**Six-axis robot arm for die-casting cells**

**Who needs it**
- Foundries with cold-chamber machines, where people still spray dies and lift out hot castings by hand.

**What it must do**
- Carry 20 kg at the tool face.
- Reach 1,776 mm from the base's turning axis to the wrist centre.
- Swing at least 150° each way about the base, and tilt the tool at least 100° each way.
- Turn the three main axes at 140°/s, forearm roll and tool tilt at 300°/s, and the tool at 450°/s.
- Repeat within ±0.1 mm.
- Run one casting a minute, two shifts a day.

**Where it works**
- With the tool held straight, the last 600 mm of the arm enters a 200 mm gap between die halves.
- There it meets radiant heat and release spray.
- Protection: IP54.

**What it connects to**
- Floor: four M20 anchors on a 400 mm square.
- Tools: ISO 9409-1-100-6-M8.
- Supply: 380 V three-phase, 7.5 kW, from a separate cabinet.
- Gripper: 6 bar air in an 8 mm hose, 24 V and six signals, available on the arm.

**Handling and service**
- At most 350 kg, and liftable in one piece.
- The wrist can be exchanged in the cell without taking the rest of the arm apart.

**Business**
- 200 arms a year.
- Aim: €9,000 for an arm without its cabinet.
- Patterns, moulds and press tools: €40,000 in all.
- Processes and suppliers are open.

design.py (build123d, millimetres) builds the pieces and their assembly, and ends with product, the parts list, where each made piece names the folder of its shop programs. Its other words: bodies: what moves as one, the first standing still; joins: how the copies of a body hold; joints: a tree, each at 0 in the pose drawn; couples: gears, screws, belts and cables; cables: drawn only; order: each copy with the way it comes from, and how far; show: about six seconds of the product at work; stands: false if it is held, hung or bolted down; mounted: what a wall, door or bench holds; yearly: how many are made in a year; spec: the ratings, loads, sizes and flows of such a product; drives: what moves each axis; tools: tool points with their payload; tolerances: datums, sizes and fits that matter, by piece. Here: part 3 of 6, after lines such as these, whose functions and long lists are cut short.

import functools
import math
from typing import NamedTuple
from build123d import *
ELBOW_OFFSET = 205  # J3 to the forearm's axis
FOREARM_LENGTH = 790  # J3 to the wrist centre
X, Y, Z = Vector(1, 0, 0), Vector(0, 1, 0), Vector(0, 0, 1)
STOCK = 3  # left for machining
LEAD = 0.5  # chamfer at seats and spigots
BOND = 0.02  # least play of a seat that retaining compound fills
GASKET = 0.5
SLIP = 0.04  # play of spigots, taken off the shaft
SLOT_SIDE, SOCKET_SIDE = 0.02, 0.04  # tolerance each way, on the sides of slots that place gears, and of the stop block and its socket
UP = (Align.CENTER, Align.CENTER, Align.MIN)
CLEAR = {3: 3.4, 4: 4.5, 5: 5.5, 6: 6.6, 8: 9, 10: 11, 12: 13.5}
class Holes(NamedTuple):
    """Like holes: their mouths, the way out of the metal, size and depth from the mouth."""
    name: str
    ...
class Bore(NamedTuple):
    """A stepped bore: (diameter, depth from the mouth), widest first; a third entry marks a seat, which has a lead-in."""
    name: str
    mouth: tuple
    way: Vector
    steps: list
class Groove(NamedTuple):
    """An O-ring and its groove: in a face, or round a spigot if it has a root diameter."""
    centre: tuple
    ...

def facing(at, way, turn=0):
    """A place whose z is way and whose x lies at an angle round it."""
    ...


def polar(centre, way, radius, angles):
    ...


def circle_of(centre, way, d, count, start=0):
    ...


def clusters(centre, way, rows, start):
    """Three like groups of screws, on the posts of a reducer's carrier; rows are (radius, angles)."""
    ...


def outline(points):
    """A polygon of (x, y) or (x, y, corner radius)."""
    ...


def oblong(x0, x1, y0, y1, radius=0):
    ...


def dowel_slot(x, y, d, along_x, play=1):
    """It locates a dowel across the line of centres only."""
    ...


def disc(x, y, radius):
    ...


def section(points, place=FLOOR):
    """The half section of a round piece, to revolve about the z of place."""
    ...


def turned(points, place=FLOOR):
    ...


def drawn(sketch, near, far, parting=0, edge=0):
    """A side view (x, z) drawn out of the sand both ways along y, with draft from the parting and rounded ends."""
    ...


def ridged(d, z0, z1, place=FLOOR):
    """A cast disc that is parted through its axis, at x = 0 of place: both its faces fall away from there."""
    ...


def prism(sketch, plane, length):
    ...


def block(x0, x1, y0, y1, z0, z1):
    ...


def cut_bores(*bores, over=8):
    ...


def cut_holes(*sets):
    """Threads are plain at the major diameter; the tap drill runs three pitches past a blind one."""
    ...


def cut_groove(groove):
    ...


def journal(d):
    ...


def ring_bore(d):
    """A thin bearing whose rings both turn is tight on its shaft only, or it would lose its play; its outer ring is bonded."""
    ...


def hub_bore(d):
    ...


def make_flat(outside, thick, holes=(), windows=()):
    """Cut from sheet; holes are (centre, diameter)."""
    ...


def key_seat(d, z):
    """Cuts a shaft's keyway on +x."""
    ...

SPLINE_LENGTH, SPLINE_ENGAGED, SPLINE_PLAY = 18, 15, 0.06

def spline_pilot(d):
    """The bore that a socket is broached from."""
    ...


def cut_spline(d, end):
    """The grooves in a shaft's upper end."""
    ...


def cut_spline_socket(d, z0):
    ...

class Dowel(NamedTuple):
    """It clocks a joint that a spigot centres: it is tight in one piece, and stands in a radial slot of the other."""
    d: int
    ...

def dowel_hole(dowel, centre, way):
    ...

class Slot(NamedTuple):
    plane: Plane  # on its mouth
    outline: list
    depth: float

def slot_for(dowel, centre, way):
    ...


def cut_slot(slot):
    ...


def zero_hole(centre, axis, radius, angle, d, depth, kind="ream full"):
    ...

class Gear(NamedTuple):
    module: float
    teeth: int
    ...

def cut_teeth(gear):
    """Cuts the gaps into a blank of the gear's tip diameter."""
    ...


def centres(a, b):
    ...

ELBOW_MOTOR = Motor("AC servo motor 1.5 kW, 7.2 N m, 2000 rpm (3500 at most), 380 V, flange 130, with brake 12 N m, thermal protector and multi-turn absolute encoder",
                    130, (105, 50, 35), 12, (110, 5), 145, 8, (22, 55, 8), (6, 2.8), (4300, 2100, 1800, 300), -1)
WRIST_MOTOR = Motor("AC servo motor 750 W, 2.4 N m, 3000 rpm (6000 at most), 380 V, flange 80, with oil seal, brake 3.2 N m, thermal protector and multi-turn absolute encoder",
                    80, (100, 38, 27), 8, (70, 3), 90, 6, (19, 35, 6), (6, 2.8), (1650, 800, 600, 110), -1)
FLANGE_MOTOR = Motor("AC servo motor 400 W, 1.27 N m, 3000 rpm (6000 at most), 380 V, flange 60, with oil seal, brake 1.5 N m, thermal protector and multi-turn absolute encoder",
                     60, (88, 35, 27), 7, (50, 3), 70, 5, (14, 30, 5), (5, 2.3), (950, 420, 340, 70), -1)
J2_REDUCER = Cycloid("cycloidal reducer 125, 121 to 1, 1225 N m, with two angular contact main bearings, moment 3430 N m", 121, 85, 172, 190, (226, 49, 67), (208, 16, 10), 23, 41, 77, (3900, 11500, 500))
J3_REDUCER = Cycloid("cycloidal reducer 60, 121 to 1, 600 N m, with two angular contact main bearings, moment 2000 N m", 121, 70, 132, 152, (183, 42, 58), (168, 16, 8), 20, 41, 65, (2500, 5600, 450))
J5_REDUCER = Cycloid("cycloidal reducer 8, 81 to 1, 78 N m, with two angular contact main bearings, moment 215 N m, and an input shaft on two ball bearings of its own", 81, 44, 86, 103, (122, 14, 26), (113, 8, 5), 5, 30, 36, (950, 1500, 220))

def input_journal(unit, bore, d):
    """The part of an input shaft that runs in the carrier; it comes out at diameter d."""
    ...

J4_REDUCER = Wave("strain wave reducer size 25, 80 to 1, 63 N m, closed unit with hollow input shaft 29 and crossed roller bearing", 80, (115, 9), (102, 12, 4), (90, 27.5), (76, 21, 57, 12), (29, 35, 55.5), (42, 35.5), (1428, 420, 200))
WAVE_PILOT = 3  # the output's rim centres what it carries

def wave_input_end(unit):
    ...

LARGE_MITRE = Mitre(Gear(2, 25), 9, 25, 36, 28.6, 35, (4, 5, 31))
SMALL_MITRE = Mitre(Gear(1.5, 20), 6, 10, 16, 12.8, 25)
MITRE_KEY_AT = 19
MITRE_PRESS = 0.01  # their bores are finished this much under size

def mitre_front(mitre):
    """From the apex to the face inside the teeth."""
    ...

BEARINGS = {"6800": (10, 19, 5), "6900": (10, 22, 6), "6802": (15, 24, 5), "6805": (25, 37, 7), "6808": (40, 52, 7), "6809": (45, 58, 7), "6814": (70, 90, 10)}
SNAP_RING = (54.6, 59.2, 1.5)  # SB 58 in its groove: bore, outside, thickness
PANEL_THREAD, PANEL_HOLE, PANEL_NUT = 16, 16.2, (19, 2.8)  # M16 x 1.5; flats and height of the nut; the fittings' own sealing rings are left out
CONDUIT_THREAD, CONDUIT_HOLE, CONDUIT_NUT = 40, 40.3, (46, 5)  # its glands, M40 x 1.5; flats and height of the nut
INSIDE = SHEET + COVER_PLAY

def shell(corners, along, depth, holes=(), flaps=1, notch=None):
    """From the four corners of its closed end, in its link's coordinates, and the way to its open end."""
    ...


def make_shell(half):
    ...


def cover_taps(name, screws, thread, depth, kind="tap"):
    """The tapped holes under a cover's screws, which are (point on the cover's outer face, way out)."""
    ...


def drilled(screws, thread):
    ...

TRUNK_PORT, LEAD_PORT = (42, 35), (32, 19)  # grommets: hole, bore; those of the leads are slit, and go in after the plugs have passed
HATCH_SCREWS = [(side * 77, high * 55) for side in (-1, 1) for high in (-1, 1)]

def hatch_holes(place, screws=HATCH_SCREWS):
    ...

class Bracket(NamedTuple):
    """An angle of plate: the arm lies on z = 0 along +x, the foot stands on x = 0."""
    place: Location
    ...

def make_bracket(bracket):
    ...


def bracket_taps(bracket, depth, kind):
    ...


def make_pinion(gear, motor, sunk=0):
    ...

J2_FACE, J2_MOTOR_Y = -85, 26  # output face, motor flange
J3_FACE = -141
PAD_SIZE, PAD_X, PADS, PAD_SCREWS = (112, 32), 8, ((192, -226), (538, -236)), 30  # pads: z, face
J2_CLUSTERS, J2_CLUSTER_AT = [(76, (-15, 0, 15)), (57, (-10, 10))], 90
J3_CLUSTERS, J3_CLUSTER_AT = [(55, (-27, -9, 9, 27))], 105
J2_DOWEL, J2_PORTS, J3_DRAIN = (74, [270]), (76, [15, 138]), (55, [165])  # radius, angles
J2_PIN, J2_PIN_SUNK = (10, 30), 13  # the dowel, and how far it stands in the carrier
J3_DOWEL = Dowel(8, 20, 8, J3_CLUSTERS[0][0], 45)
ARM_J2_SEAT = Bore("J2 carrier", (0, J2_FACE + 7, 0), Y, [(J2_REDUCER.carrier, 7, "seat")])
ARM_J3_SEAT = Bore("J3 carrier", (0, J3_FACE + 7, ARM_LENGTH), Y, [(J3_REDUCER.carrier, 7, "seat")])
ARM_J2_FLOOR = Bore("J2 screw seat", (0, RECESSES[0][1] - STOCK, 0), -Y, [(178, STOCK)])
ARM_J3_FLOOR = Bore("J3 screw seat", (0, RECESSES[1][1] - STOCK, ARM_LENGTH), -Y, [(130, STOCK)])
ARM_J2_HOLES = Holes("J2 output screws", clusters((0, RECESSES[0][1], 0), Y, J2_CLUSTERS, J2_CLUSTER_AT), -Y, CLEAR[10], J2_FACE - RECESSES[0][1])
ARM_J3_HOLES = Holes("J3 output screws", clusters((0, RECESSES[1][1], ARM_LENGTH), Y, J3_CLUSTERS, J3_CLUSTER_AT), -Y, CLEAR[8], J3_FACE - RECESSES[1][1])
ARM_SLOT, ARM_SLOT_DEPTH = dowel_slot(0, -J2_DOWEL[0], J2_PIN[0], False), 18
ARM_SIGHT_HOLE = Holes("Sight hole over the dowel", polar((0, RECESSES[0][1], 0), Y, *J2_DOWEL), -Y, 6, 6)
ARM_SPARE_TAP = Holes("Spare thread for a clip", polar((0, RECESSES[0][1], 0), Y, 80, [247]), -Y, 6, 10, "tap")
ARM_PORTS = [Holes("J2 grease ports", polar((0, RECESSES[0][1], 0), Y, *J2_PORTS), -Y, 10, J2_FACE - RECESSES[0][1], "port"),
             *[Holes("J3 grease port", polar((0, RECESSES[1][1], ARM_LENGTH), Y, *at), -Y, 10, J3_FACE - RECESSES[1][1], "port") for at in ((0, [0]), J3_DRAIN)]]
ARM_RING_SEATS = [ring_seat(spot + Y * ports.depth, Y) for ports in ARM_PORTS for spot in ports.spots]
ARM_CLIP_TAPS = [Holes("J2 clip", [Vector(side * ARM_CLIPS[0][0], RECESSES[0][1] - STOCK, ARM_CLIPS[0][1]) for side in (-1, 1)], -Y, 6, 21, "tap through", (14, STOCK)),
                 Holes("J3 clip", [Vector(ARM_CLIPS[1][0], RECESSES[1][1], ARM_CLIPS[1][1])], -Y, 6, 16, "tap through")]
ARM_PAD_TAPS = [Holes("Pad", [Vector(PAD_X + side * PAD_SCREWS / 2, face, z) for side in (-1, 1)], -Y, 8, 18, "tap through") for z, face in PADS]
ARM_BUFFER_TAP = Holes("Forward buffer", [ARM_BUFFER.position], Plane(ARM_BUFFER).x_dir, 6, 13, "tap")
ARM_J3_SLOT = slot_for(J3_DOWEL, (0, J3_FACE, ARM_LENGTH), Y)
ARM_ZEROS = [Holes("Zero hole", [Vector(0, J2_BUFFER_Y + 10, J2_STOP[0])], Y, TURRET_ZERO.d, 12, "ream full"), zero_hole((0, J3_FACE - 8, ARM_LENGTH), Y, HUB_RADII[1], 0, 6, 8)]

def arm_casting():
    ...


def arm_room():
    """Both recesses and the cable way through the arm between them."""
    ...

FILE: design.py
def make_upper_arm():
    with BuildPart() as arm:
        add(arm_casting())
        add(arm_room(), mode=Mode.SUBTRACT)
        for z, face in PADS:
            add(block(PAD_X - 60, PAD_X + 60, face - 5, face, z - 20, z + 20), mode=Mode.SUBTRACT)
        cut_bores(ARM_J2_SEAT, ARM_J3_SEAT, ARM_J2_FLOOR, ARM_J3_FLOOR, *ARM_RING_SEATS, over=2)
        add(prism(outline(ARM_SLOT), Plane.XZ.offset(-J2_FACE), ARM_SLOT_DEPTH), mode=Mode.SUBTRACT)
        cut_slot(ARM_J3_SLOT)
        cut_holes(ARM_J2_HOLES, ARM_J3_HOLES, ARM_SIGHT_HOLE, ARM_SPARE_TAP, *ARM_PORTS, *ARM_CLIP_TAPS, *ARM_PAD_TAPS, ARM_BUFFER_TAP, *ARM_ZEROS)
    return arm.part


# It carries the clip in the lower recess, and keeps the conduit off the screw heads
RECESS_PLATE = ([(-30, 30, 4), (30, 30, 4), (62, 80, 4), (50, 106, 4), (-50, 106, 4), (-62, 80, 4)], 2, [((p.X, p.Z), CLEAR[6]) for p in ARM_CLIP_TAPS[0].spots])


def make_recess_plate():
    return make_flat(*RECESS_PLATE)


J2_OUTPUT_HOLES = [Holes("Output", clusters((0, 0, 0), Z, J2_CLUSTERS, J2_CLUSTER_AT), Z, 10, 22, "tap"), Holes("Dowel", polar((0, 0, 0), Z, *J2_DOWEL), Z, J2_PIN[0], J2_PIN_SUNK + 1),
                   Holes("Grease", polar((0, 0, 0), Z, *J2_PORTS), Z, 8, J2_REDUCER.length)]
J3_OUTPUT_HOLES = [Holes("Output", clusters((0, 0, 0), Z, J3_CLUSTERS, J3_CLUSTER_AT), Z, 8, 18, "tap"), Holes("Grease", polar((0, 0, 0), Z, *J3_DRAIN), Z, 8, J3_REDUCER.length),
                   dowel_hole(J3_DOWEL, (0, 0, 0), Z)]


# ---------------------------------------------------------------- elbow
ELBOW_PARTING = -80
BOSS_D, BOSS_FACE = 216, -108
J3_MOTOR_Y = -44
GEARBOX_FRONT, GEARBOX_BACK, GEARBOX_HALF = 168, 80, 105  # stations ahead of J3
GEARBOX_FOOT, GEARBOX_TOP, GEARBOX_WALL = 97, 378, 142
J4_BEARING_AT = 145
GEAR_CAVITY = [(-80, 222, 20), (-48, 214, 8), (-48, 180, 20), (-26, 124, 22), (26, 124, 22), (48, 180, 20), (48, 214, 8), (80, 222, 20), (80, 346, 25), (-80, 346, 25)]  # y, z
SIDE_POCKET, POCKET_FLOORS, POCKET_BOSS = oblong(-143, -102, 118, 198, 14), (-82, 62), (-122, 170, 9)  # x, z; y; in the near one: x, z, radius
ELBOW_POCKET = [(-132, 86, 8), (-132, -8, 8), (-104, -40, 6), (-104, 30, 30), (-78, 86, 6)]  # x, z
J3_STOP = (150, 59, 15, 37, -122)  # lug: radius, angle ahead of upright, length below and above, y of its buffers
ROOT_FLANGE, ROOT_THICK, ROOT_SPIGOT, ROOT_SCREWS = 208, 18, 150, (180, 14)
J3_COVER = [(-150, 118), (-150, -15), (-95, -74), (100, -74), (100, -15), (100, 72)]  # x, z
J3_COVER_RIM, J3_COVER_END = -57, 235
PLATE_FACE, PLATE_STEP = 60, 70  # stations of the wrist motors' flanges and the covers' rims
UPPER_COVER = (97, 207, 376, 162)  # half its width, from z, to z, x of its end
LOWER_COVER = (50, 113, 199, 134)
PLATE_NECK = 58  # half the plate's width round the lower cover

J3_SEAT_Y = J3_FACE + J3_REDUCER.flange[2]
J3_WALL_Y = J3_FACE + J3_REDUCER.length + 4
ELBOW_J3_BORE = Bore("J3 reducer", (0, BOSS_FACE, 0), -Y, [(187, J3_SEAT_Y - BOSS_FACE), (J3_REDUCER.body, J3_WALL_Y - BOSS_FACE, "seat"), (62, J3_WALL_Y + 7 - BOSS_FACE, "seat"), (46, J3_MOTOR_Y - BOSS_FACE)])
ELBOW_J3_PILOT = Bore("J3 motor", (0, J3_MOTOR_Y + STOCK, 0), Y, [(180, STOCK), (ELBOW_MOTOR.pilot[0], STOCK + 6, "seat")])
ELBOW_FRONT_BORE = Bore("Forearm", (-GEARBOX_FRONT, 0, ELBOW_OFFSET), -X, [(ROOT_SPIGOT, 5, "seat"), (62, 12, "seat"), (58, GEARBOX_FRONT - J4_BEARING_AT, "seat"), (55, GEARBOX_FRONT - GEARBOX_WALL)])
SNAP_AT, SNAP_GROOVE = J4_BEARING_AT + BEARINGS["6809"][2], SNAP_RING[2] + 0.1  # station, width
ELBOW_CASE_TAPS = Holes("J3 case screws", circle_of((0, J3_SEAT_Y, 0), Y, *J3_REDUCER.bolts[:2]), -Y, 8, 17, "tap")
ELBOW_MOTOR_TAPS = Holes("J3 motor screws", circle_of((0, J3_MOTOR_Y, 0), Y, ELBOW_MOTOR.circle, 4, 45), Y, 8, 16, "tap")
ELBOW_ROOT_TAPS = Holes("Forearm screws", circle_of((-GEARBOX_FRONT, 0, ELBOW_OFFSET), X, *ROOT_SCREWS, 90), -X, 8, 15, "tap")
ROOT_DOWEL = Dowel(8, 20, 8, ROOT_SCREWS[0] / 2, 0)
ELBOW_PIN = dowel_hole(ROOT_DOWEL, (-GEARBOX_FRONT, 0, ELBOW_OFFSET), -X)
ELBOW_ZERO = zero_hole((0, BOSS_FACE + 12, 0), Y, BOSS_D / 2, 0, 6, 8)
PLATE_SCREWS = [(side * y, z) for y, z in ((88, 232), (88, 338), (45, 360), (40, 127)) for side in (-1, 1)]  # y, z
PLATE_DOWELS, PLATE_PIN = [(-88, 285), (88, 285)], (6, 18)

PLATE_SEAT_X = -GEARBOX_BACK - GASKET
ELBOW_PLATE_TAPS = Holes("Motor plate", [Vector(PLATE_SEAT_X, y, z) for y, z in PLATE_SCREWS], X, 6, 14, "tap")
ELBOW_DOWELS = Holes("Motor plate dowels", [Vector(PLATE_SEAT_X, y, z) for y, z in PLATE_DOWELS], X, PLATE_PIN[0], 10, "ream")
# With the forearm level, the oil runs out at the cavity's floor, and is filled in on the far side until it stands at that hole's lip
ELBOW_DRAIN = Holes("Oil drain", [Vector(-126, POCKET_FLOORS[0], 129)], -Y, 10, 70, "port")
ELBOW_FILLER = Holes("Oil filler and level", [Vector(-122, GEARBOX_HALF, 232)], Y, 10, 30, "port")
ELBOW_CLIP_TAP, ELBOW_CLIP_POST = Holes("Clip post", [Vector(-112, GEARBOX_HALF, 322)], Y, 6, 13, "tap"), 90  # its height lets the conduit turn square into the gland
STOP_LUG = Rot(0, -J3_STOP[1], 0) * Pos(0, J3_STOP[4], J3_STOP[0])
ELBOW_BUFFER_TAPS = [Holes("Buffer", [(STOP_LUG * Pos(x, 0, 0)).position], Plane(STOP_LUG).x_dir * math.copysign(1, x), 6, 13, "tap") for x in (-J3_STOP[2], J3_STOP[3])]
ELBOW_BRACKET = Bracket(Location(Plane((-GEARBOX_FRONT, 0, 339), -X, -Z)), (70, -42, 26), (28, -42, 26), (34, -30), [(-6, 18), (15, 18)])
ELBOW_BRACKET_TAPS = bracket_taps(ELBOW_BRACKET, 14, "tap")
J3_COVER_SCREWS = [((J3_COVER[0][0], -50, 50), -X), ((-25, -50, J3_COVER[2][1]), -Z), ((25, -50, J3_COVER[2][1]), -Z)]
ELBOW_COVER_TAPS = cover_taps("J3 cover", J3_COVER_SCREWS, 5, 11)
GEARBOX_CORNER, HEEL_BLEND = 10, 12  # the gearbox's heel is blended into the J3 wall both ways, as the forearm's side loads pass there
HEEL = [(0, -1), (22, -1), (22, 0), (8, 0, HEEL_BLEND), (8, 14), (0, 14)]  # radius about the corner's centre, height above the wall
J3_SPIGOT = [(-152, 100), (-152, -7, 4), (-87, -76, 4), (96, -76, 5), (96, 68, 5), (-72, 99, HEEL_BLEND), (-78, 108)]  # as cast; its front and its underside are milled for the cover
J3_FLATS = (J3_COVER[0][0] + INSIDE, J3_COVER[2][1] + INSIDE, GEARBOX_FOOT - 2)  # x, z, and the z at which the front flat ends


def tee(half, low, top, neck, foot, corner):
    """y, z"""
    return [(-half, low, corner), (-neck, low, 11), (-neck, foot, 11), (neck, foot, 11), (neck, low, 11), (half, low, corner), (half, top, corner), (-half, top, corner)]


PLATE_OUTLINE = tee(UPPER_COVER[0] - INSIDE, UPPER_COVER[1] + INSIDE, UPPER_COVER[2] - INSIDE, PLATE_NECK, LOWER_COVER[1] + INSIDE, 6)
PLATE_SEAT = tee(GEARBOX_HALF + 15, UPPER_COVER[1] - 2, GEARBOX_TOP + 15, PLATE_NECK + 1.5, LOWER_COVER[1], 11)  # milled on the gearbox


@functools.cache
def elbow_casting():
    front, back, (radius, angle, below, above, y) = -GEARBOX_FRONT - 6, -GEARBOX_BACK + 6, J3_STOP
    lug = [(p.X, p.Z, 4) for p in ((STOP_LUG * Pos(t, 0, r)).position for t, r in ((-below - 0.9, -17), (above + 0.9, -17), (above + 0.9, 17), (-below - 0.9, 17)))]
    cast = lambda sketch, near, far, edge=0: drawn(sketch, near, far, ELBOW_PARTING, edge)
    heel = Vector(back - GEARBOX_CORNER, J3_MOTOR_Y + STOCK, GEARBOX_FOOT + GEARBOX_CORNER)
    with BuildPart() as elbow:
        add(cast(outline([(front, GEARBOX_FOOT, GEARBOX_CORNER), (back, GEARBOX_FOOT, GEARBOX_CORNER), (back, GEARBOX_TOP, GEARBOX_CORNER), (-153, 367, 14), (front, 344, 14)]), -GEARBOX_HALF, GEARBOX_HALF, 4))
        add(cast(outline([(front + 1, 130), (front + 1, 56, 40), (-85, -63), (66, 83), (-82, 196)]), -100, -76))
        add(cast(outline([(front + 1, 125), (front + 1, 56, 40), (-153, -16, 8), (-96, -77, 8), (102, -77, 6), (102, 74, 6), (-90, 110)]), ELBOW_PARTING, J3_COVER_RIM - 2))
        add(cast(outline(J3_SPIGOT), ELBOW_PARTING, J3_MOTOR_Y + STOCK))
        with BuildPart():  # the blend round the heel
            revolve(outline(HEEL).moved(Pos(heel)), Axis(heel, Y))
            add(cast(outline(J3_SPIGOT), ELBOW_PARTING, heel.Y + 2 * HEEL_BLEND), mode=Mode.INTERSECT)
        add(cast(disc(0, 0, BOSS_D / 2), BOSS_FACE - STOCK, -75))
        add(cast(disc(0, 0, 96), ELBOW_PARTING, J3_COVER_RIM - 2))
        add(cast(outline(lug), y - 14, ELBOW_PARTING, 3))
        add(drawn(outline(oblong(-160, -92, 214, 300, 10)), -GEARBOX_HALF - 3, -GEARBOX_HALF + 2, -GEARBOX_HALF + 2, 2))  # pad for a valve block
        add(drawn(outline(ELBOW_POCKET), ELBOW_PARTING + 1, J3_MOTOR_Y + STOCK + 1, J3_MOTOR_Y + STOCK + 1, 5), mode=Mode.SUBTRACT)
        for near, far, start in ((-GEARBOX_HALF - 1, POCKET_FLOORS[0], -GEARBOX_HALF - 1), (POCKET_FLOORS[1], GEARBOX_HALF + 1, GEARBOX_HALF + 1)):
            add(drawn(outline(SIDE_POCKET), near, far, start, 5), mode=Mode.SUBTRACT)
        add(cast(disc(*POCKET_BOSS), POCKET_FLOORS[0] - 6, ELBOW_PARTING, 3))
    return elbow.part


def elbow_rooms():
    """The gear cavity, and the room of the J3 reducer."""
    seat, wall = J3_SEAT_Y - STOCK, J3_WALL_Y - STOCK
    return (prism(outline(GEAR_CAVITY), Plane.YZ.offset(-GEARBOX_WALL), GEARBOX_WALL - GEARBOX_BACK + 12),
            turned([(0, BOSS_FACE - 30), (181, BOSS_FACE - 30), (181, seat), (146, seat), (146, wall, 2), (0, wall)], facing((0, 0, 0), Y)))


def make_elbow_housing():
    with BuildPart() as elbow:
        add(elbow_casting())
        add(list(elbow_rooms()), mode=Mode.SUBTRACT)
        split(bisect_by=Plane.YZ.offset(-GEARBOX_FRONT))
        add(prism(outline(PLATE_SEAT), Plane.YZ.offset(PLATE_SEAT_X), 10), mode=Mode.SUBTRACT)
        add(prism(disc(0, 0, BOSS_D / 2 + 1), Plane.XZ.offset(-BOSS_FACE), 10), mode=Mode.SUBTRACT)
        add(prism(outline(oblong(J3_COVER_RIM - 1, -30, -30, J3_FLATS[2], 3)), Plane.YZ.offset(-200), 200 + J3_FLATS[0]), mode=Mode.SUBTRACT)
        add(block(-110, 110, J3_COVER_RIM - 1, -30, -90, J3_FLATS[1]), mode=Mode.SUBTRACT)
        cut_bores(ELBOW_J3_BORE, ELBOW_J3_PILOT, ELBOW_FRONT_BORE, over=2)
        add(prism(disc(0, ELBOW_OFFSET, SNAP_RING[1] / 2), Plane.YZ.offset(-SNAP_AT - SNAP_GROOVE), SNAP_GROOVE), mode=Mode.SUBTRACT)
        cut_holes(ELBOW_CASE_TAPS, ELBOW_MOTOR_TAPS, ELBOW_ROOT_TAPS, ELBOW_PLATE_TAPS, ELBOW_DOWELS, ELBOW_DRAIN, ELBOW_FILLER, ELBOW_CLIP_TAP,
                  ELBOW_BRACKET_TAPS, *ELBOW_BUFFER_TAPS, *ELBOW_COVER_TAPS, ELBOW_PIN, ELBOW_ZERO)
    return elbow.part


def make_elbow_bracket():
    return make_bracket(ELBOW_BRACKET)


# The wrist's gears dip in 0.4 l of synthetic oil, ISO VG 68, and reach 16.6 m/s at the axes' top speeds.
# Pinions count from the motor shaft's shoulder, wheels from their rear face
J4_PINION, J5_PINION, J6_PINION = Gear(1.5, 36, 52, 64), Gear(1.5, 40, 34, 46), Gear(1.5, 30, 18, 30)
J4_WHEEL, J5_WHEEL, J6_WHEEL = Gear(1.5, 48, 0, 10), Gear(1.5, 42, 3, 13), Gear(1.5, 37, 4, 14)
J4_PINION_SUNK = 5  # keeps its screw 8 from the cast wall
J4_ANGLE, J5_ANGLE, J6_ANGLE = -42, 41, 180  # of each motor, from above the forearm's axis
# The shafts stay in the gearbox: that of J4 is located by its bearing, that of J5 in the J4 wheel, that of J6 between the thrust washer and the motor plate
J4_WHEEL_AT, J5_WHEEL_AT, J6_WHEEL_AT = 118, 97, GEARBOX_BACK  # stations
J4_WHEEL_LENGTH, J5_WHEEL_LENGTH, J6_WHEEL_LENGTH = J4_BEARING_AT - J4_WHEEL_AT, J4_WHEEL_AT - J5_WHEEL_AT, 15
J4_SEAL_FLOOR, J5_SEAL_FLOOR, SEAL_LEDGE = 12.5, 5.5, 1.5  # each of these two wheels holds the oil seal of the shaft inside it
THRUST_WASHER = (15.2, 30, 1.5)
J4_SHAFT_D, J5_SHAFT_D, J6_SHAFT_D = 45, 25, 15  # ground; the stock is 1 larger
J4_MOTOR_AT, J5_MOTOR_AT, J6_MOTOR_AT = (polar((0, 0, PLATE_FACE), Z, centres(pinion, wheel), [angle])[0] for pinion, wheel, angle in
                                         ((J4_PINION, J4_WHEEL, J4_ANGLE), (J5_PINION, J5_WHEEL, J5_ANGLE), (J6_PINION, J6_WHEEL, J6_ANGLE)))
J4_BLANK = [(ring_bore(37), 0, LEAD), (J4_WHEEL.tip, 0, 0.3), (J4_WHEEL.tip, J4_WHEEL.z1, 0.3), (54, J4_WHEEL.z1), (54, 20, LEAD), (49, 20), (49, J4_WHEEL_LENGTH), (hub_bore(J4_SHAFT_D), J4_WHEEL_LENGTH, LEAD),
            (hub_bore(J4_SHAFT_D), J4_SEAL_FLOOR + SEAL_LEDGE), (31, J4_SEAL_FLOOR + SEAL_LEDGE), (31, J4_SEAL_FLOOR), (35, J4_SEAL_FLOOR), (35, 7, 0.3), (ring_bore(37), 7)]
J5_BLANK = [(24, 0, 0.3), (36, 0, LEAD), (36, J5_WHEEL.z0), (J5_WHEEL.tip, J5_WHEEL.z0, 0.3), (J5_WHEEL.tip, J5_WHEEL.z1, 0.3), (36, J5_WHEEL.z1), (36, 19, LEAD), (28.5, 19), (28.5, J5_WHEEL_LENGTH),
            (hub_bore(J5_SHAFT_D), J5_WHEEL_LENGTH, LEAD), (hub_bore(J5_SHAFT_D), J5_SEAL_FLOOR + SEAL_LEDGE), (19, J5_SEAL_FLOOR + SEAL_LEDGE), (19, J5_SEAL_FLOOR), (24, J5_SEAL_FLOOR)]
J6_BLANK = [(hub_bore(J6_SHAFT_D), 0, 0.3), (17.6, 0), (17.6, 1.5), (30, 1.5), (30, J6_WHEEL.z0), (J6_WHEEL.tip, J6_WHEEL.z0, 0.3), (J6_WHEEL.tip, J6_WHEEL.z1, 0.3), (30, J6_WHEEL.z1), (30, J6_WHEEL_LENGTH),
            (hub_bore(J6_SHAFT_D), J6_WHEEL_LENGTH, 0.3)]


def make_j4_pinion():
    return make_pinion(J4_PINION, WRIST_MOTOR, J4_PINION_SUNK)


def make_j5_pinion():
    return make_pinion(J5_PINION, WRIST_MOTOR)


def make_j6_pinion():
    return make_pinion(J6_PINION, FLANGE_MOTOR)


def make_wheel(blank, gear):
    """Its press fit holds 65 N m or more; a motor's peak puts 10 on it at most."""
    with BuildPart() as wheel:
        revolve(section(blank), Axis.Z)
        cut_teeth(gear)
    return wheel.part


def make_j4_wheel():
    return make_wheel(J4_BLANK, J4_WHEEL)


def make_j5_wheel():
    return make_wheel(J5_BLANK, J5_WHEEL)


def make_j6_wheel():
    return make_wheel(J6_BLANK, J6_WHEEL)


# The motor plate has the elbow's y and z as its x and y
PLATE_PLACE = Location(Plane((-GEARBOX_BACK, 0, 0), Y, X))
PLATE_THICK, PLATE_FLANGE = GEARBOX_BACK - PLATE_FACE, GEARBOX_BACK - PLATE_STEP
PLATE_PADS = [oblong(-half + INSIDE, half - INSIDE, low + INSIDE, top - INSIDE, corner) for (half, low, top, _), corner in ((UPPER_COVER, 6), (LOWER_COVER, 3))]
PLATE_MOTORS = [(motor, Vector(at.Y, ELBOW_OFFSET + at.X, PLATE_THICK)) for motor, at in ((WRIST_MOTOR, J4_MOTOR_AT), (WRIST_MOTOR, J5_MOTOR_AT), (FLANGE_MOTOR, J6_MOTOR_AT))]
PLATE_PILOTS = [Bore("Motor pilot", tuple(at), Z, [(motor.pilot[0], PLATE_THICK, "seat")]) for motor, at in PLATE_MOTORS]
PLATE_BEARING = Bore("Core shaft bearing", (0, ELBOW_OFFSET, 0), -Z, [(24, 5.5, "seat"), (21, 6.5)])
PLATE_MOTOR_TAPS = [Holes("Motor screws", circle_of(at, Z, motor.circle, 4, 45), Z, motor.screw, 14, "tap") for motor, at in PLATE_MOTORS]
PLATE_HOLES = Holes("Plate screws", [Vector(y, z, PLATE_THICK) for y, z in PLATE_SCREWS], Z, CLEAR[6], PLATE_THICK, sink=(11, 7))
PLATE_DOWEL_HOLE = Holes("Dowel", [Vector(*PLATE_DOWELS[0], 0)], -Z, PLATE_PIN[0], 10, "ream")
PLATE_SLOT = Slot(Plane(facing((*PLATE_DOWELS[1], 0), -Z)), dowel_slot(0, 0, PLATE_PIN[0] + 2 * SLOT_SIDE, True), PLATE_DOWEL_HOLE.depth)
PLATE_EARTH_TAPS = Holes("Earth screws", [Vector(y, z, PLATE_THICK) for y, z in ((25, 328), (-25, 344), (-25, 324))], Z, 6, 12, "tap")
COVER_SCREW_X = -PLATE_FACE - 4.5
UPPER_COVER_SCREWS = [((COVER_SCREW_X, side * y, z), Y * side if y > 70 else Z) for side in (-1, 1) for y, z in ((UPPER_COVER[0], 315), (20, UPPER_COVER[2]))]
LOWER_COVER_SCREWS = [((COVER_SCREW_X, side * LOWER_COVER[0], z), Y * side) for side, z in ((-1, 191), (1, 191), (1, 140))]
PLATE_COVER_TAPS = [Holes("Cover screws", [Vector(y, z, x + GEARBOX_BACK) - Vector(way.Y, way.Z, 0) * INSIDE], Vector(way.Y, way.Z, 0), 4, 10, "tap") for (x, y, z), way in UPPER_COVER_SCREWS + LOWER_COVER_SCREWS]


def make_motor_plate():
    with BuildPart() as plate:
        extrude(outline(PLATE_OUTLINE), PLATE_FLANGE, dir=Z)
        for pad in PLATE_PADS:
            extrude(outline(pad).moved(Pos(0, 0, PLATE_FLANGE)), PLATE_THICK - PLATE_FLANGE, dir=Z)
        chamfer(plate.edges().group_by(Axis.Z)[-1], LEAD)
        cut_bores(*PLATE_PILOTS, PLATE_BEARING)
        cut_slot(PLATE_SLOT)
        cut_holes(*PLATE_MOTOR_TAPS, PLATE_HOLES, PLATE_DOWEL_HOLE, PLATE_EARTH_TAPS, *PLATE_COVER_TAPS)
    return plate.part


PLATE_GASKET = (PLATE_OUTLINE, GASKET, [(spot, CLEAR[6]) for spot in PLATE_SCREWS + PLATE_DOWELS], [GEAR_CAVITY])


def make_plate_gasket():
    return make_flat(*PLATE_GASKET)


# Cable ports of the elbow's covers
WRIST_INLET = (95, UPPER_COVER[0], 338)
AIR_OUTLET, TOOL_OUTLET = (25, UPPER_COVER[0], 350), (-15, UPPER_COVER[0], 352)
J6_PORTS = ((110, 25, UPPER_COVER[1]), (110, 25, LOWER_COVER[2]))
J3_OUTLET = (135, 70, UPPER_COVER[1])
J3_ROOF = (Vector(J3_COVER[5][0], 0, J3_COVER[5][1]) - Vector(J3_COVER[0][0], 0, J3_COVER[0][1])).normalized()
J3_INLET = Vector(J3_COVER[0][0], 195, J3_COVER[0][1]) + J3_ROOF * 200
WRIST_HATCH = Location(Plane((UPPER_COVER[3], 0, (UPPER_COVER[1] + UPPER_COVER[2]) / 2), Y, X))


def wrist_cover_shell(cover, side, holes):
    half, low, top, end = cover
    return shell([(end, 0, low), (end, side * half, low), (end, side * half, top), (end, 0, top)], -X, end + PLATE_STEP - 0.5, holes)


UPPER_NEAR_SHELL = wrist_cover_shell(UPPER_COVER, -1, [*drilled(UPPER_COVER_SCREWS[:2], 4), *hatch_holes(WRIST_HATCH, HATCH_SCREWS[:2])])
UPPER_FAR_SHELL = wrist_cover_shell(UPPER_COVER, 1, [*drilled(UPPER_COVER_SCREWS[2:], 4), (WRIST_INLET, CONDUIT_HOLE), (J6_PORTS[0], LEAD_PORT[0]), (J3_OUTLET, LEAD_PORT[0]),
                                                     (AIR_OUTLET, PANEL_HOLE), (TOOL_OUTLET, PANEL_HOLE), *hatch_holes(WRIST_HATCH, HATCH_SCREWS[2:])])
LOWER_NEAR_SHELL = wrist_cover_shell(LOWER_COVER, -1, drilled(LOWER_COVER_SCREWS[:1], 4))
LOWER_FAR_SHELL = wrist_cover_shell(LOWER_COVER, 1, [*drilled(LOWER_COVER_SCREWS[1:], 4), (J6_PORTS[1], LEAD_PORT[0])])
J3_DEPTH, J3_VENT = J3_COVER_END - J3_COVER_RIM, ((J3_COVER[0][0], 134, 85), 6)
J3_UPPER_SHELL = shell([(x, J3_COVER_END, z) for x, z in (J3_COVER[1], J3_COVER[0], J3_COVER[5], J3_COVER[4])], -Y, J3_DEPTH, [*drilled(J3_COVER_SCREWS[:1], 5), (J3_INLET, LEAD_PORT[0]), J3_VENT],
                       notch=(J3_COVER_END - GEARBOX_HALF - 2, 81, 24))
J3_LOWER_SHELL = shell([(x, J3_COVER_END, z) for x, z in J3_COVER[1:5]], -Y, J3_DEPTH, drilled(J3_COVER_SCREWS[1:], 5))


def make_wrist_cover_near():
    return make_shell(UPPER_NEAR_SHELL)


def make_wrist_cover_far():
    return make_shell(UPPER_FAR_SHELL)


def make_j6_cover_near():
    return make_shell(LOWER_NEAR_SHELL)


def make_j6_cover_far():
    return make_shell(LOWER_FAR_SHELL)


def make_j3_cover_upper():
    return make_shell(J3_UPPER_SHELL)


def make_j3_cover_lower():
    return make_shell(J3_LOWER_SHELL)


# ---------------------------------------------------------------- forearm; its z counts from the gearbox's front face
HEAD_D, HEAD_BACK, HEAD_FACE = 136, 372, 431
J4_SEAT = 416
FLARE = [(79, ROOT_THICK + STOCK), (60, 52), (52.5, 118)]  # radius, z
FLARE_FOOT = 152  # the seat of the screw heads is milled in to this diameter, where it meets the flare in a blunt edge
TUBE_END_D, FOREARM_WALL = 98, 6
BARREL_SCREWS = (126, 12, 15)
FOREARM_BORE = Bore("J4 reducer", (0, 0, HEAD_FACE), Z, [(116, HEAD_FACE - J4_SEAT, "seat"), (J4_REDUCER.body[0], HEAD_FACE - J4_SEAT + 30, "seat")])
FOREARM_ROOT_HOLES = Holes("Root screws", circle_of((0, 0, 0), Z, *ROOT_SCREWS, 90), -Z, CLEAR[8], ROOT_THICK)
FOREARM_CASE_TAPS = Holes("J4 case screws", circle_of((0, 0, J4_SEAT), Z, *J4_REDUCER.bolts[:2]), Z, 4, 13, "tap")
FOREARM_BARREL_TAPS = Holes("Barrel screws", circle_of((0, 0, HEAD_FACE), Z, *BARREL_SCREWS), Z, 5, 14, "tap")
FOREARM_GROOVE = Groove((0, 0, 0), -Z, 158, 2)
FOREARM_SLOT = slot_for(ROOT_DOWEL, (0, 0, 0), -Z)
HEAD_FLAT = (-60, 400, 20)  # across the near side of the head, under a plate: y, z, width
HEAD_PLATE = (oblong(-31, 31, -9.5, 9.5, 3), 2, [((x, 0), CLEAR[4]) for x in (-22, 22)])
FOREARM_PLATE_TAPS = Holes("Head plate screws", [Vector(x, *HEAD_FLAT[:2]) for (x, _), _ in HEAD_PLATE[2]], -Y, 4, 8, "tap")


def flared(arc, rest):
    with BuildPart() as body:
        with BuildSketch(Plane.XZ):
            with BuildLine():
                Spline(*arc, tangents=((-1, 0.7), (-0.014, 1)), tangent_scalars=(0.8, 1.1))
                Polyline(arc[-1], *rest, arc[0])
            make_face()
        revolve(axis=Axis.Z)
    return body.part


@functools.cache
def forearm_casting():
    head = HEAD_D / 2
    with BuildPart() as forearm:
        add(flared(FLARE, [(TUBE_END_D / 2, HEAD_BACK - 6), (TUBE_END_D / 2 + 3, HEAD_BACK), (head - 3, HEAD_BACK + 10), (head, HEAD_BACK + 15), (head, HEAD_FACE + 8), (0, HEAD_FACE + 8), (0, 0), (FLARE[0][0], 0)]))
        add(ridged(ROOT_FLANGE, 0, HEAD_FACE + 4.5), mode=Mode.INTERSECT)
        add(ridged(ROOT_FLANGE, -5, ROOT_THICK + 5))
        add(ridged(ROOT_SPIGOT + 2 * STOCK, -9, 5))
    return forearm.part


@functools.cache
def forearm_room():
    r, bore = TUBE_END_D / 2 - FOREARM_WALL, J4_REDUCER.body[0] / 2 - STOCK
    return flared([(67, 16), (53, 50), (FLARE[2][0] - FOREARM_WALL, FLARE[2][1])], [(r, HEAD_BACK - 8), (bore, HEAD_BACK + 8), (bore, J4_SEAT + STOCK), (55, J4_SEAT + STOCK), (55, HEAD_FACE + 45), (0, HEAD_FACE + 45), (0, -50), (67, -50)])


def make_forearm():
    spigot, (flat, middle, wide) = ROOT_SPIGOT - SLIP, HEAD_FLAT
    with BuildPart() as forearm:
        add(forearm_casting())
        add(forearm_room(), mode=Mode.SUBTRACT)
        add(turned([(0, -4.5), (spigot, -4.5, LEAD), (spigot, 0), (220, 0), (220, ROOT_THICK), (FLARE_FOOT, ROOT_THICK), (FLARE_FOOT, HEAD_FACE), (0, HEAD_FACE)]), mode=Mode.INTERSECT)
        cut_bores(FOREARM_BORE)
        cut_groove(FOREARM_GROOVE)
        cut_slot(FOREARM_SLOT)
        add(block(-HEAD_D / 2, HEAD_D / 2, -HEAD_D, flat, middle - wide / 2, middle + wide / 2), mode=Mode.SUBTRACT)
        cut_holes(FOREARM_ROOT_HOLES, FOREARM_CASE_TAPS, FOREARM_BARREL_TAPS, FOREARM_PLATE_TAPS)
    return forearm.part


def make_head_plate():
    return make_flat(*HEAD_PLATE)


BARREL_D, BARREL_FLANGE, BARREL_LENGTH = 110, 8, 33
BARREL = [(110, -5.5), (116 - SLIP, -5.5, LEAD), (116 - SLIP, 0), (HEAD_D, 0, LEAD), (HEAD_D, BARREL_FLANGE, LEAD), (BARREL_D, BARREL_FLANGE), (BARREL_D, BARREL_LENGTH, LEAD),
          (100, BARREL_LENGTH, LEAD), (100, BARREL_LENGTH - 10), (93, BARREL_LENGTH - 10), (93, 1), (110, 1)]
BARREL_HOLES = Holes("Barrel screws", circle_of((0, 0, BARREL_FLANGE), Z, *BARREL_SCREWS), Z, CLEAR[5], BARREL_FLANGE)
BARREL_GROOVE = Groove((0, 0, -2.5), Z, 113, 1.5, 113.6)
J4_ZERO = (90, 4, 4)  # angle, diameter, depth
BARREL_ZERO = zero_hole((0, 0, 18), Z, BARREL_D / 2, *J4_ZERO)


def make_j4_barrel():
    with BuildPart() as barrel:
        revolve(section(BARREL), Axis.Z)
        cut_groove(BARREL_GROOVE)
        cut_holes(BARREL_HOLES, BARREL_ZERO)
    return barrel.part


WRIST_D, WRIST_BACK, WRIST_FLANGE = 108, 136, 8  # the wrist's flange; its face, behind the wrist centre
WRIST_SCREWS = (92, 12, 15)
NECK_FOOT = 82  # the seat of their heads is milled in to this diameter, where the neck's cone ends
CARTRIDGE_PILOT = 76
J4_OUTPUT_AT = GEARBOX_FRONT + J4_SEAT + J4_REDUCER.output[1]  # station
HUB_LENGTH = FOREARM_LENGTH - WRIST_BACK - J4_OUTPUT_AT
HUB = [(37, 0, LEAD), (J4_REDUCER.output[0], 0), (J4_REDUCER.output[0], -WAVE_PILOT, 0.3), (80, -WAVE_PILOT, 0.8), (80, HUB_LENGTH - 20), (WRIST_D, HUB_LENGTH - 20, LEAD), (WRIST_D, HUB_LENGTH, LEAD),
       (CARTRIDGE_PILOT, HUB_LENGTH, LEAD), (CARTRIDGE_PILOT, HUB_LENGTH - 11), (37, HUB_LENGTH - 11, LEAD)]
HUB_SEAT = 10  # under the heads of its screws
HUB_HOLES = Holes("Output screws", circle_of((0, 0, HUB_LENGTH - 11), Z, *J4_REDUCER.output[2:]), Z, CLEAR[4], HUB_LENGTH - 11, sink=(8, HUB_LENGTH - 11 - HUB_SEAT))
HUB_TAPS = Holes("Wrist screws", circle_of((0, 0, HUB_LENGTH), Z, *WRIST_SCREWS), Z, 5, 14, "tap")
HUB_GROOVE = Groove((0, 0, HUB_LENGTH), Z, 79, 1.5)
WRIST_DOWEL = Dowel(4, 12, 4, 47, 0)
HUB_PIN, HUB_ZERO = dowel_hole(WRIST_DOWEL, (0, 0, HUB_LENGTH), Z), zero_hole((0, 0, HUB_LENGTH - 10), Z, WRIST_D / 2, *J4_ZERO)


def make_j4_hub():
    with BuildPart() as hub:
        revolve(section(HUB), Axis.Z)
        cut_groove(HUB_GROOVE)
        cut_holes(HUB_HOLES, HUB_TAPS, HUB_PIN, HUB_ZERO)
    return hub.part


# The three shafts end in splines, from which the wrist and the J4 reducer pull off as units. These also take up the 0.3 that the forearm grows more than the shafts.
# The shafts' ends are hardened and ground, and the sockets are packed with molybdenum disulphide grease, afresh whenever a unit is pulled
COUPLING_AT = GEARBOX_FRONT + J4_SEAT + wave_input_end(J4_REDUCER)  # station
COUPLING_LENGTH = 29
J4_SPLINE, J5_SPLINE, J6_SPLINE = (d + 0.5 for d in (J4_SHAFT_D, J5_SHAFT_D, J6_SHAFT_D))
COUPLING = [(30, 0, LEAD), (J4_REDUCER.end[0], 0), (J4_REDUCER.end[0], 4, LEAD), (54, 4, LEAD), (54, -COUPLING_LENGTH, LEAD), (spline_pilot(J4_SPLINE), -COUPLING_LENGTH, 1.5), (spline_pilot(J4_SPLINE), -5), (30, -5, LEAD)]
COUPLING_HOLES = Holes("Input screws", circle_of((0, 0, 0), Z, J4_REDUCER.end[1], 6), Z, CLEAR[3], 5)
SLEEVE_END, SPINDLE_END = 138, 118  # behind the wrist centre


class Shaft(NamedTuple):
    d: float
    bore: float
    start: float  # stations
    end: float
    rear: float  # ground lengths
    front: float
    spline: float
    skim: float  # it is ground all along, by this much


# An oil-filled bush in the middle of the J5 tube steadies the J6 shaft. The two together whirl at 10,000 rpm, and turn at 4,860 and 4,330
STEADY, STEADY_AT, STEADY_PLAY = (16, 20, 20), 370, 0.05  # bore, diameter, length; station
SHAFT_LEAD = 0.3  # the ends are broken by hand
TUBE_SKIM, TUBE_BALANCE = 0.5, 16  # the two tubes are ground true to their honed bores, and balanced to this grade of ISO 21940
J4_SHAFT = Shaft(J4_SHAFT_D, 40, J4_WHEEL_AT + J4_SEAL_FLOOR + SEAL_LEDGE, COUPLING_AT - COUPLING_LENGTH + SPLINE_ENGAGED, 34, 24, J4_SPLINE, TUBE_SKIM)
J5_SHAFT = Shaft(J5_SHAFT_D, STEADY[1], J5_WHEEL_AT + J5_SEAL_FLOOR + SEAL_LEDGE, FOREARM_LENGTH - SLEEVE_END + SPLINE_ENGAGED, 30, 24, J5_SPLINE, TUBE_SKIM)
J6_SHAFT = Shaft(J6_SHAFT_D, 0, J6_WHEEL_AT - BEARINGS["6802"][2], FOREARM_LENGTH - SPINDLE_END + SPLINE_ENGAGED, 31, 24, J6_SPLINE, STEADY_PLAY)


def make_j4_coupling():
    with BuildPart() as coupling:
        revolve(section(COUPLING), Axis.Z)
        cut_spline_socket(J4_SPLINE, -COUPLING_LENGTH)
        cut_holes(COUPLING_HOLES)
    return coupling.part


def make_shaft(shaft):
    d, body, length = shaft.d, shaft.d + 1 - shaft.skim, shaft.end - shaft.start
    with BuildPart() as rod:
        revolve(section([(shaft.bore, 0), (journal(d), 0, SHAFT_LEAD), (journal(d), shaft.rear), (body, shaft.rear), (body, length - shaft.front), (shaft.spline - SLIP, length - shaft.front),
                         (shaft.spline - SLIP, length, SHAFT_LEAD), (shaft.bore, length)]), Axis.Z)
        cut_spline(shaft.spline, length)
    return rod.part


def make_steady_bush():
    bore, d, length = STEADY
    return turned([(x, z, LEAD) for x, z in oblong(bore, d - SLIP, 0, length)])


def make_j4_shaft():
    return make_shaft(J4_SHAFT)


def make_j5_shaft():
    return make_shaft(J5_SHAFT)


def make_j6_shaft():
    return make_shaft(J6_SHAFT)


# ---------------------------------------------------------------- wrist
NECK_D, BELL_D, CORE_D = 70, 124, 88
J5_FACE = -80  # the reducer's output face
J5_SEAT_Y = J5_FACE + J5_REDUCER.flange[2]
CARTRIDGE_D, SHIM = 56, 0.5
SHIM_SIZE = (CARTRIDGE_D + 0.5, CARTRIDGE_PILOT - 1)
CASE_FACE, CASE_FLOOR, CASE_TOP = 37, 53, 67  # the gear case on the far side: y
TRANSFER = Gear(1.25, 36, 46, 54)  # counts from the front of the small mitre gear
TRANSFER_X = -2 * TRANSFER.pitch  # second cross shaft
TRUNNION_SLEEVE = (35, 40, 17)  # hardened, under the seal and the bearing: bore, diameter, length
TRUNNION_D = TRUNNION_SLEEVE[0] - SLIP

BODY_J5_BORE = Bore("J5 reducer", (0, J5_SEAT_Y, 0), -Y, [(J5_REDUCER.body, 19, "seat"), (62, 25 - J5_SEAT_Y), (22, 32 - J5_SEAT_Y, "seat"), (18, CASE_FLOOR - 6 - J5_SEAT_Y)])
BODY_FAR_BORE = Bore("Cross shaft bearing", (0, CASE_FLOOR, 0), Y, [(22, 6, "seat")])
BODY_NECK_BORE = Bore("Cartridge", (WRIST_BACK, 0, 0), X, [(CARTRIDGE_D, 22, "seat"), (CARTRIDGE_D, WRIST_BACK - 18)])
BODY_CASE_TAPS = Holes("J5 case screws", circle_of((0, J5_SEAT_Y, 0), Y, *J5_REDUCER.bolts[:2]), -Y, 5, 11, "tap")
BODY_FLANGE_HOLES = Holes("Wrist screws", circle_of((WRIST_BACK, 0, 0), X, *WRIST_SCREWS), X, CLEAR[5], WRIST_FLANGE)
CARTRIDGE_SCREWS = (66, 4, 45)
BODY_CARTRIDGE_TAPS = Holes("Cartridge screws", circle_of((WRIST_BACK, 0, 0), X, *CARTRIDGE_SCREWS), X, 4, 9, "tap")
BODY_SHOULDER = CASE_FLOOR - TRUNNION_SLEEVE[2]  # y of the face round the trunnion
BODY_SLOT = slot_for(WRIST_DOWEL, (WRIST_BACK, 0, 0), X)
J5_ZERO_AT, J5_ZERO = (0, J5_SEAT_Y + 7, 0), (292.5, 4)  # angle, diameter
BODY_ZERO = zero_hole(J5_ZERO_AT, Y, BELL_D / 2, *J5_ZERO, 5)


@functools.cache
def wrist_body_casting():
    back, front, cross = WRIST_BACK + STOCK, WRIST_BACK - WRIST_FLANGE - STOCK, facing((0, 0, 0), Y, 90)
    with BuildPart() as body:
        add(turned([(0, J5_SEAT_Y - 6), (BELL_D, J5_SEAT_Y - 6), (BELL_D, -32, 2), (CORE_D + 6, -25), (CORE_D, -20), (CORE_D, CASE_FLOOR), (0, CASE_FLOOR)], cross))
        add(ridged(BELL_D + 2, J5_SEAT_Y - 3.5, BODY_SHOULDER + 2.5, cross), mode=Mode.INTERSECT)
        add(ridged(TRUNNION_D + 2 * STOCK, 0, CASE_FLOOR + 2.5, cross))
        add(turned([(0, 0), (NECK_D - 2, 0), (NECK_D - 2, 40), (NECK_D, 60), (NECK_D, 108), (NECK_FOOT, front), (NECK_FOOT, WRIST_BACK), (0, WRIST_BACK)], facing((0, 0, 0), X)))
        add(ridged(WRIST_D, front, back, facing((0, 0, 0), X)))
    return body.part


def wrist_body_room():
    with BuildPart() as room:
        add(turned([(0, J5_SEAT_Y - 30), (J5_REDUCER.body - 5, J5_SEAT_Y - 30), (J5_REDUCER.body - 5, J5_SEAT_Y + 17), (57, J5_SEAT_Y + 17), (57, 23), (0, 23)], facing((0, 0, 0), Y)))
        add(turned([(0, 0), (44, 0), (CARTRIDGE_D - 5, 18), (CARTRIDGE_D - 5, WRIST_BACK + 30), (0, WRIST_BACK + 30)], facing((0, 0, 0), X)))
    return room.part


def make_wrist_body():
    with BuildPart() as body:
        add(wrist_body_casting())
        add(wrist_body_room(), mode=Mode.SUBTRACT)
        split(bisect_by=Plane.YZ.offset(WRIST_BACK), keep=Keep.BOTTOM)
        add(turned([(NECK_FOOT, WRIST_BACK - WRIST_FLANGE), (120, WRIST_BACK - WRIST_FLANGE), (120, WRIST_BACK - WRIST_FLANGE - 4), (NECK_FOOT, WRIST_BACK - WRIST_FLANGE - 4)], facing((0, 0, 0), X)), mode=Mode.SUBTRACT)
        add(prism(disc(0, 0, BELL_D / 2 + 2), Plane.XZ.offset(-J5_SEAT_Y), 10), mode=Mode.SUBTRACT)
        add(turned([(0, CASE_FLOOR), (TRUNNION_D, CASE_FLOOR, 1), (TRUNNION_D, BODY_SHOULDER), (CORE_D + 4, BODY_SHOULDER), (CORE_D + 4, CASE_FLOOR + 6), (0, CASE_FLOOR + 6)], facing((0, 0, 0), Y)), mode=Mode.SUBTRACT)
        cut_bores(BODY_J5_BORE, BODY_FAR_BORE, BODY_NECK_BORE, over=2)
        cut_slot(BODY_SLOT)
        cut_holes(BODY_CASE_TAPS, BODY_FLANGE_HOLES, BODY_CARTRIDGE_TAPS, BODY_ZERO)
    return body.part


# Cartridge, sleeve and spindle count from the apex of the mitre gears
CARTRIDGE_BEARINGS, SPINDLE_BEARINGS = (LARGE_MITRE.seat, 83), (SMALL_MITRE.seat, 76)
CARTRIDGE_SEAL, SLEEVE_SEAL = 126, 84  # the floors of the seals that keep the wrist's grease out of the forearm
CARTRIDGE_SEAT, CARTRIDGE_FLANGE = WRIST_BACK + SHIM, 5
CARTRIDGE = [(37, CARTRIDGE_BEARINGS[0], LEAD), (CARTRIDGE_D - SLIP, CARTRIDGE_BEARINGS[0], LEAD), (CARTRIDGE_D - SLIP, CARTRIDGE_SEAT), (CARTRIDGE_PILOT - SLIP, CARTRIDGE_SEAT),
             (CARTRIDGE_PILOT - SLIP, CARTRIDGE_SEAT + CARTRIDGE_FLANGE, LEAD), (42, CARTRIDGE_SEAT + CARTRIDGE_FLANGE, LEAD), (42, CARTRIDGE_SEAL), (39, CARTRIDGE_SEAL), (39, CARTRIDGE_BEARINGS[1] + 7), (37, CARTRIDGE_BEARINGS[1] + 7, LEAD),
             (37, CARTRIDGE_BEARINGS[1]), (33, CARTRIDGE_BEARINGS[1]), (33, CARTRIDGE_BEARINGS[0] + 7), (37, CARTRIDGE_BEARINGS[0] + 7)]
CARTRIDGE_HOLES = Holes("Cartridge screws", circle_of((0, 0, CARTRIDGE_SEAT + CARTRIDGE_FLANGE), Z, *CARTRIDGE_SCREWS), Z, CLEAR[4], CARTRIDGE_FLANGE)
SLEEVE_FRONT, SPINDLE_FRONT = mitre_front(LARGE_MITRE), mitre_front(SMALL_MITRE)
# The spindle's thin bearings have only 0.002 to 0.013 of play, so nothing is pressed on them or over them: their rings and both mitre gears
# slip onto their seats with retaining compound. The large gear's set screw is nipped up when that has cured
SLEEVE_D, SLEEVE_SEAT, CROSS_D = journal(LARGE_MITRE.bore), ring_bore(BEARINGS["6800"][1]), journal(SMALL_MITRE.bore)
SLEEVE_NOSE, SPINDLE_D = (round(mitre.bore - MITRE_PRESS - BOND, 2) for mitre in (LARGE_MITRE, SMALL_MITRE))
SLEEVE = [(SLEEVE_SEAT, SLEEVE_FRONT, LEAD), (SLEEVE_NOSE, SLEEVE_FRONT, LEAD), (SLEEVE_NOSE, LARGE_MITRE.back), (SLEEVE_D, LARGE_MITRE.back), (SLEEVE_D, CARTRIDGE_BEARINGS[1] + 7), (28.5, CARTRIDGE_BEARINGS[1] + 7),
          (28.5, CARTRIDGE_BEARINGS[1] + 9), (32, CARTRIDGE_BEARINGS[1] + 9, LEAD), (32, SLEEVE_END, LEAD),
          (spline_pilot(J5_SPLINE), SLEEVE_END, 1.5), (spline_pilot(J5_SPLINE), SLEEVE_SEAL + 8), (22, SLEEVE_SEAL + 7), (22, SLEEVE_SEAL), (SLEEVE_SEAT, SLEEVE_SEAL, LEAD),
          (SLEEVE_SEAT, SPINDLE_BEARINGS[1]), (17, SPINDLE_BEARINGS[1]), (17, SPINDLE_BEARINGS[0] + 5), (SLEEVE_SEAT, SPINDLE_BEARINGS[0] + 5)]
SPINDLE_FLOOR = SPINDLE_END - SPLINE_LENGTH - 3
SPINDLE = [(0, SPINDLE_FRONT), (SPINDLE_D, SPINDLE_FRONT, LEAD), (SPINDLE_D, SPINDLE_BEARINGS[1] + 5), (12, SPINDLE_BEARINGS[1] + 5, 0.3), (12, 94), (20, 94, LEAD), (20, SPINDLE_END, LEAD),
           (spline_pilot(J6_SPLINE), SPINDLE_END, 1.5), (spline_pilot(J6_SPLINE), SPINDLE_FLOOR), (0, SPINDLE_FLOOR)]
# A spacer lies between the inner rings of each pair, so that no pressing force passes the balls. It is ground 0.02 longer than the shoulders of the outer rings stand apart
SLEEVE_SPACER = (25.4, 28, CARTRIDGE_BEARINGS[1] - CARTRIDGE_BEARINGS[0] - BEARINGS["6805"][2])  # bore, diameter, length
SPINDLE_SPACER = (10.3, 12.5, SPINDLE_BEARINGS[1] - SPINDLE_BEARINGS[0] - BEARINGS["6800"][2])
CROSS_SPACER = (*SPINDLE_SPACER[:2], CASE_FLOOR - SMALL_MITRE.seat - 2 * BEARINGS["6900"][2])


def make_spacer(bore, d, length):
    return turned(oblong(bore, d, 0, length))


def make_sleeve_spacer():
    return make_spacer(*SLEEVE_SPACER)


def make_spindle_spacer():
    return make_spacer(*SPINDLE_SPACER)


def make_cross_shaft_spacer():
    return make_spacer(*CROSS_SPACER)


def make_bevel_cartridge():
    with BuildPart() as cartridge:
        revolve(section(CARTRIDGE), Axis.Z)
        cut_holes(CARTRIDGE_HOLES)
    return cartridge.part


def make_bevel_shim():
    """Chosen by thickness to set the mitre gears' backlash."""
    with BuildPart() as shim:
        Cylinder(SHIM_SIZE[1] / 2, SHIM, align=UP)
        Hole(SHIM_SIZE[0] / 2)
        cut_holes(Holes("Screws", circle_of((0, 0, SHIM), Z, *CARTRIDGE_SCREWS), Z, CLEAR[4], SHIM))
    return shim.part


def make_j5_sleeve():
    with BuildPart() as sleeve:
        revolve(section(SLEEVE), Axis.Z)
        cut_spline_socket(J5_SPLINE, SLEEVE_END - SPLINE_LENGTH)
    return sleeve.part


def make_j6_spindle():
    with BuildPart() as spindle:
        revolve(section(SPINDLE), Axis.Z)
        cut_spline_socket(J6_SPLINE, SPINDLE_END - SPLINE_LENGTH)
        key_seat(SMALL_MITRE.bore, MITRE_KEY_AT)
    return spindle.part


def make_j5_reducer_input():
    """Its end takes the large mitre gear; z counts from the output face, which lies J5_FACE from the wrist centre."""
    d, shoulder, end = J5_REDUCER.bore - 1, J5_FACE + LARGE_MITRE.seat, J5_FACE + SLEEVE_FRONT
    with BuildPart() as shaft:
        revolve(section([*input_journal(J5_REDUCER, 0, d), (d, shoulder), (SLEEVE_D, shoulder), (SLEEVE_D, end, LEAD), (0, end)]), Axis.Z)
    return shaft.part


def transfer_blank(start):
    shoulder = CASE_FLOOR - SPINDLE_FRONT
    return [(0, start), (CROSS_D, start, LEAD), (CROSS_D, shoulder), (13.5, shoulder), (13.5, TRANSFER.z0), (TRANSFER.tip, TRANSFER.z0, 0.3), (TRANSFER.tip, TRANSFER.z1, 0.3), (0, TRANSFER.z1)]


IDLER_START = CASE_FLOOR - SPINDLE_FRONT - 12


def make_transfer_gear(start):
    with BuildPart() as gear:
        revolve(section(transfer_blank(start)), Axis.Z)
        cut_teeth(TRANSFER)
    return gear.part
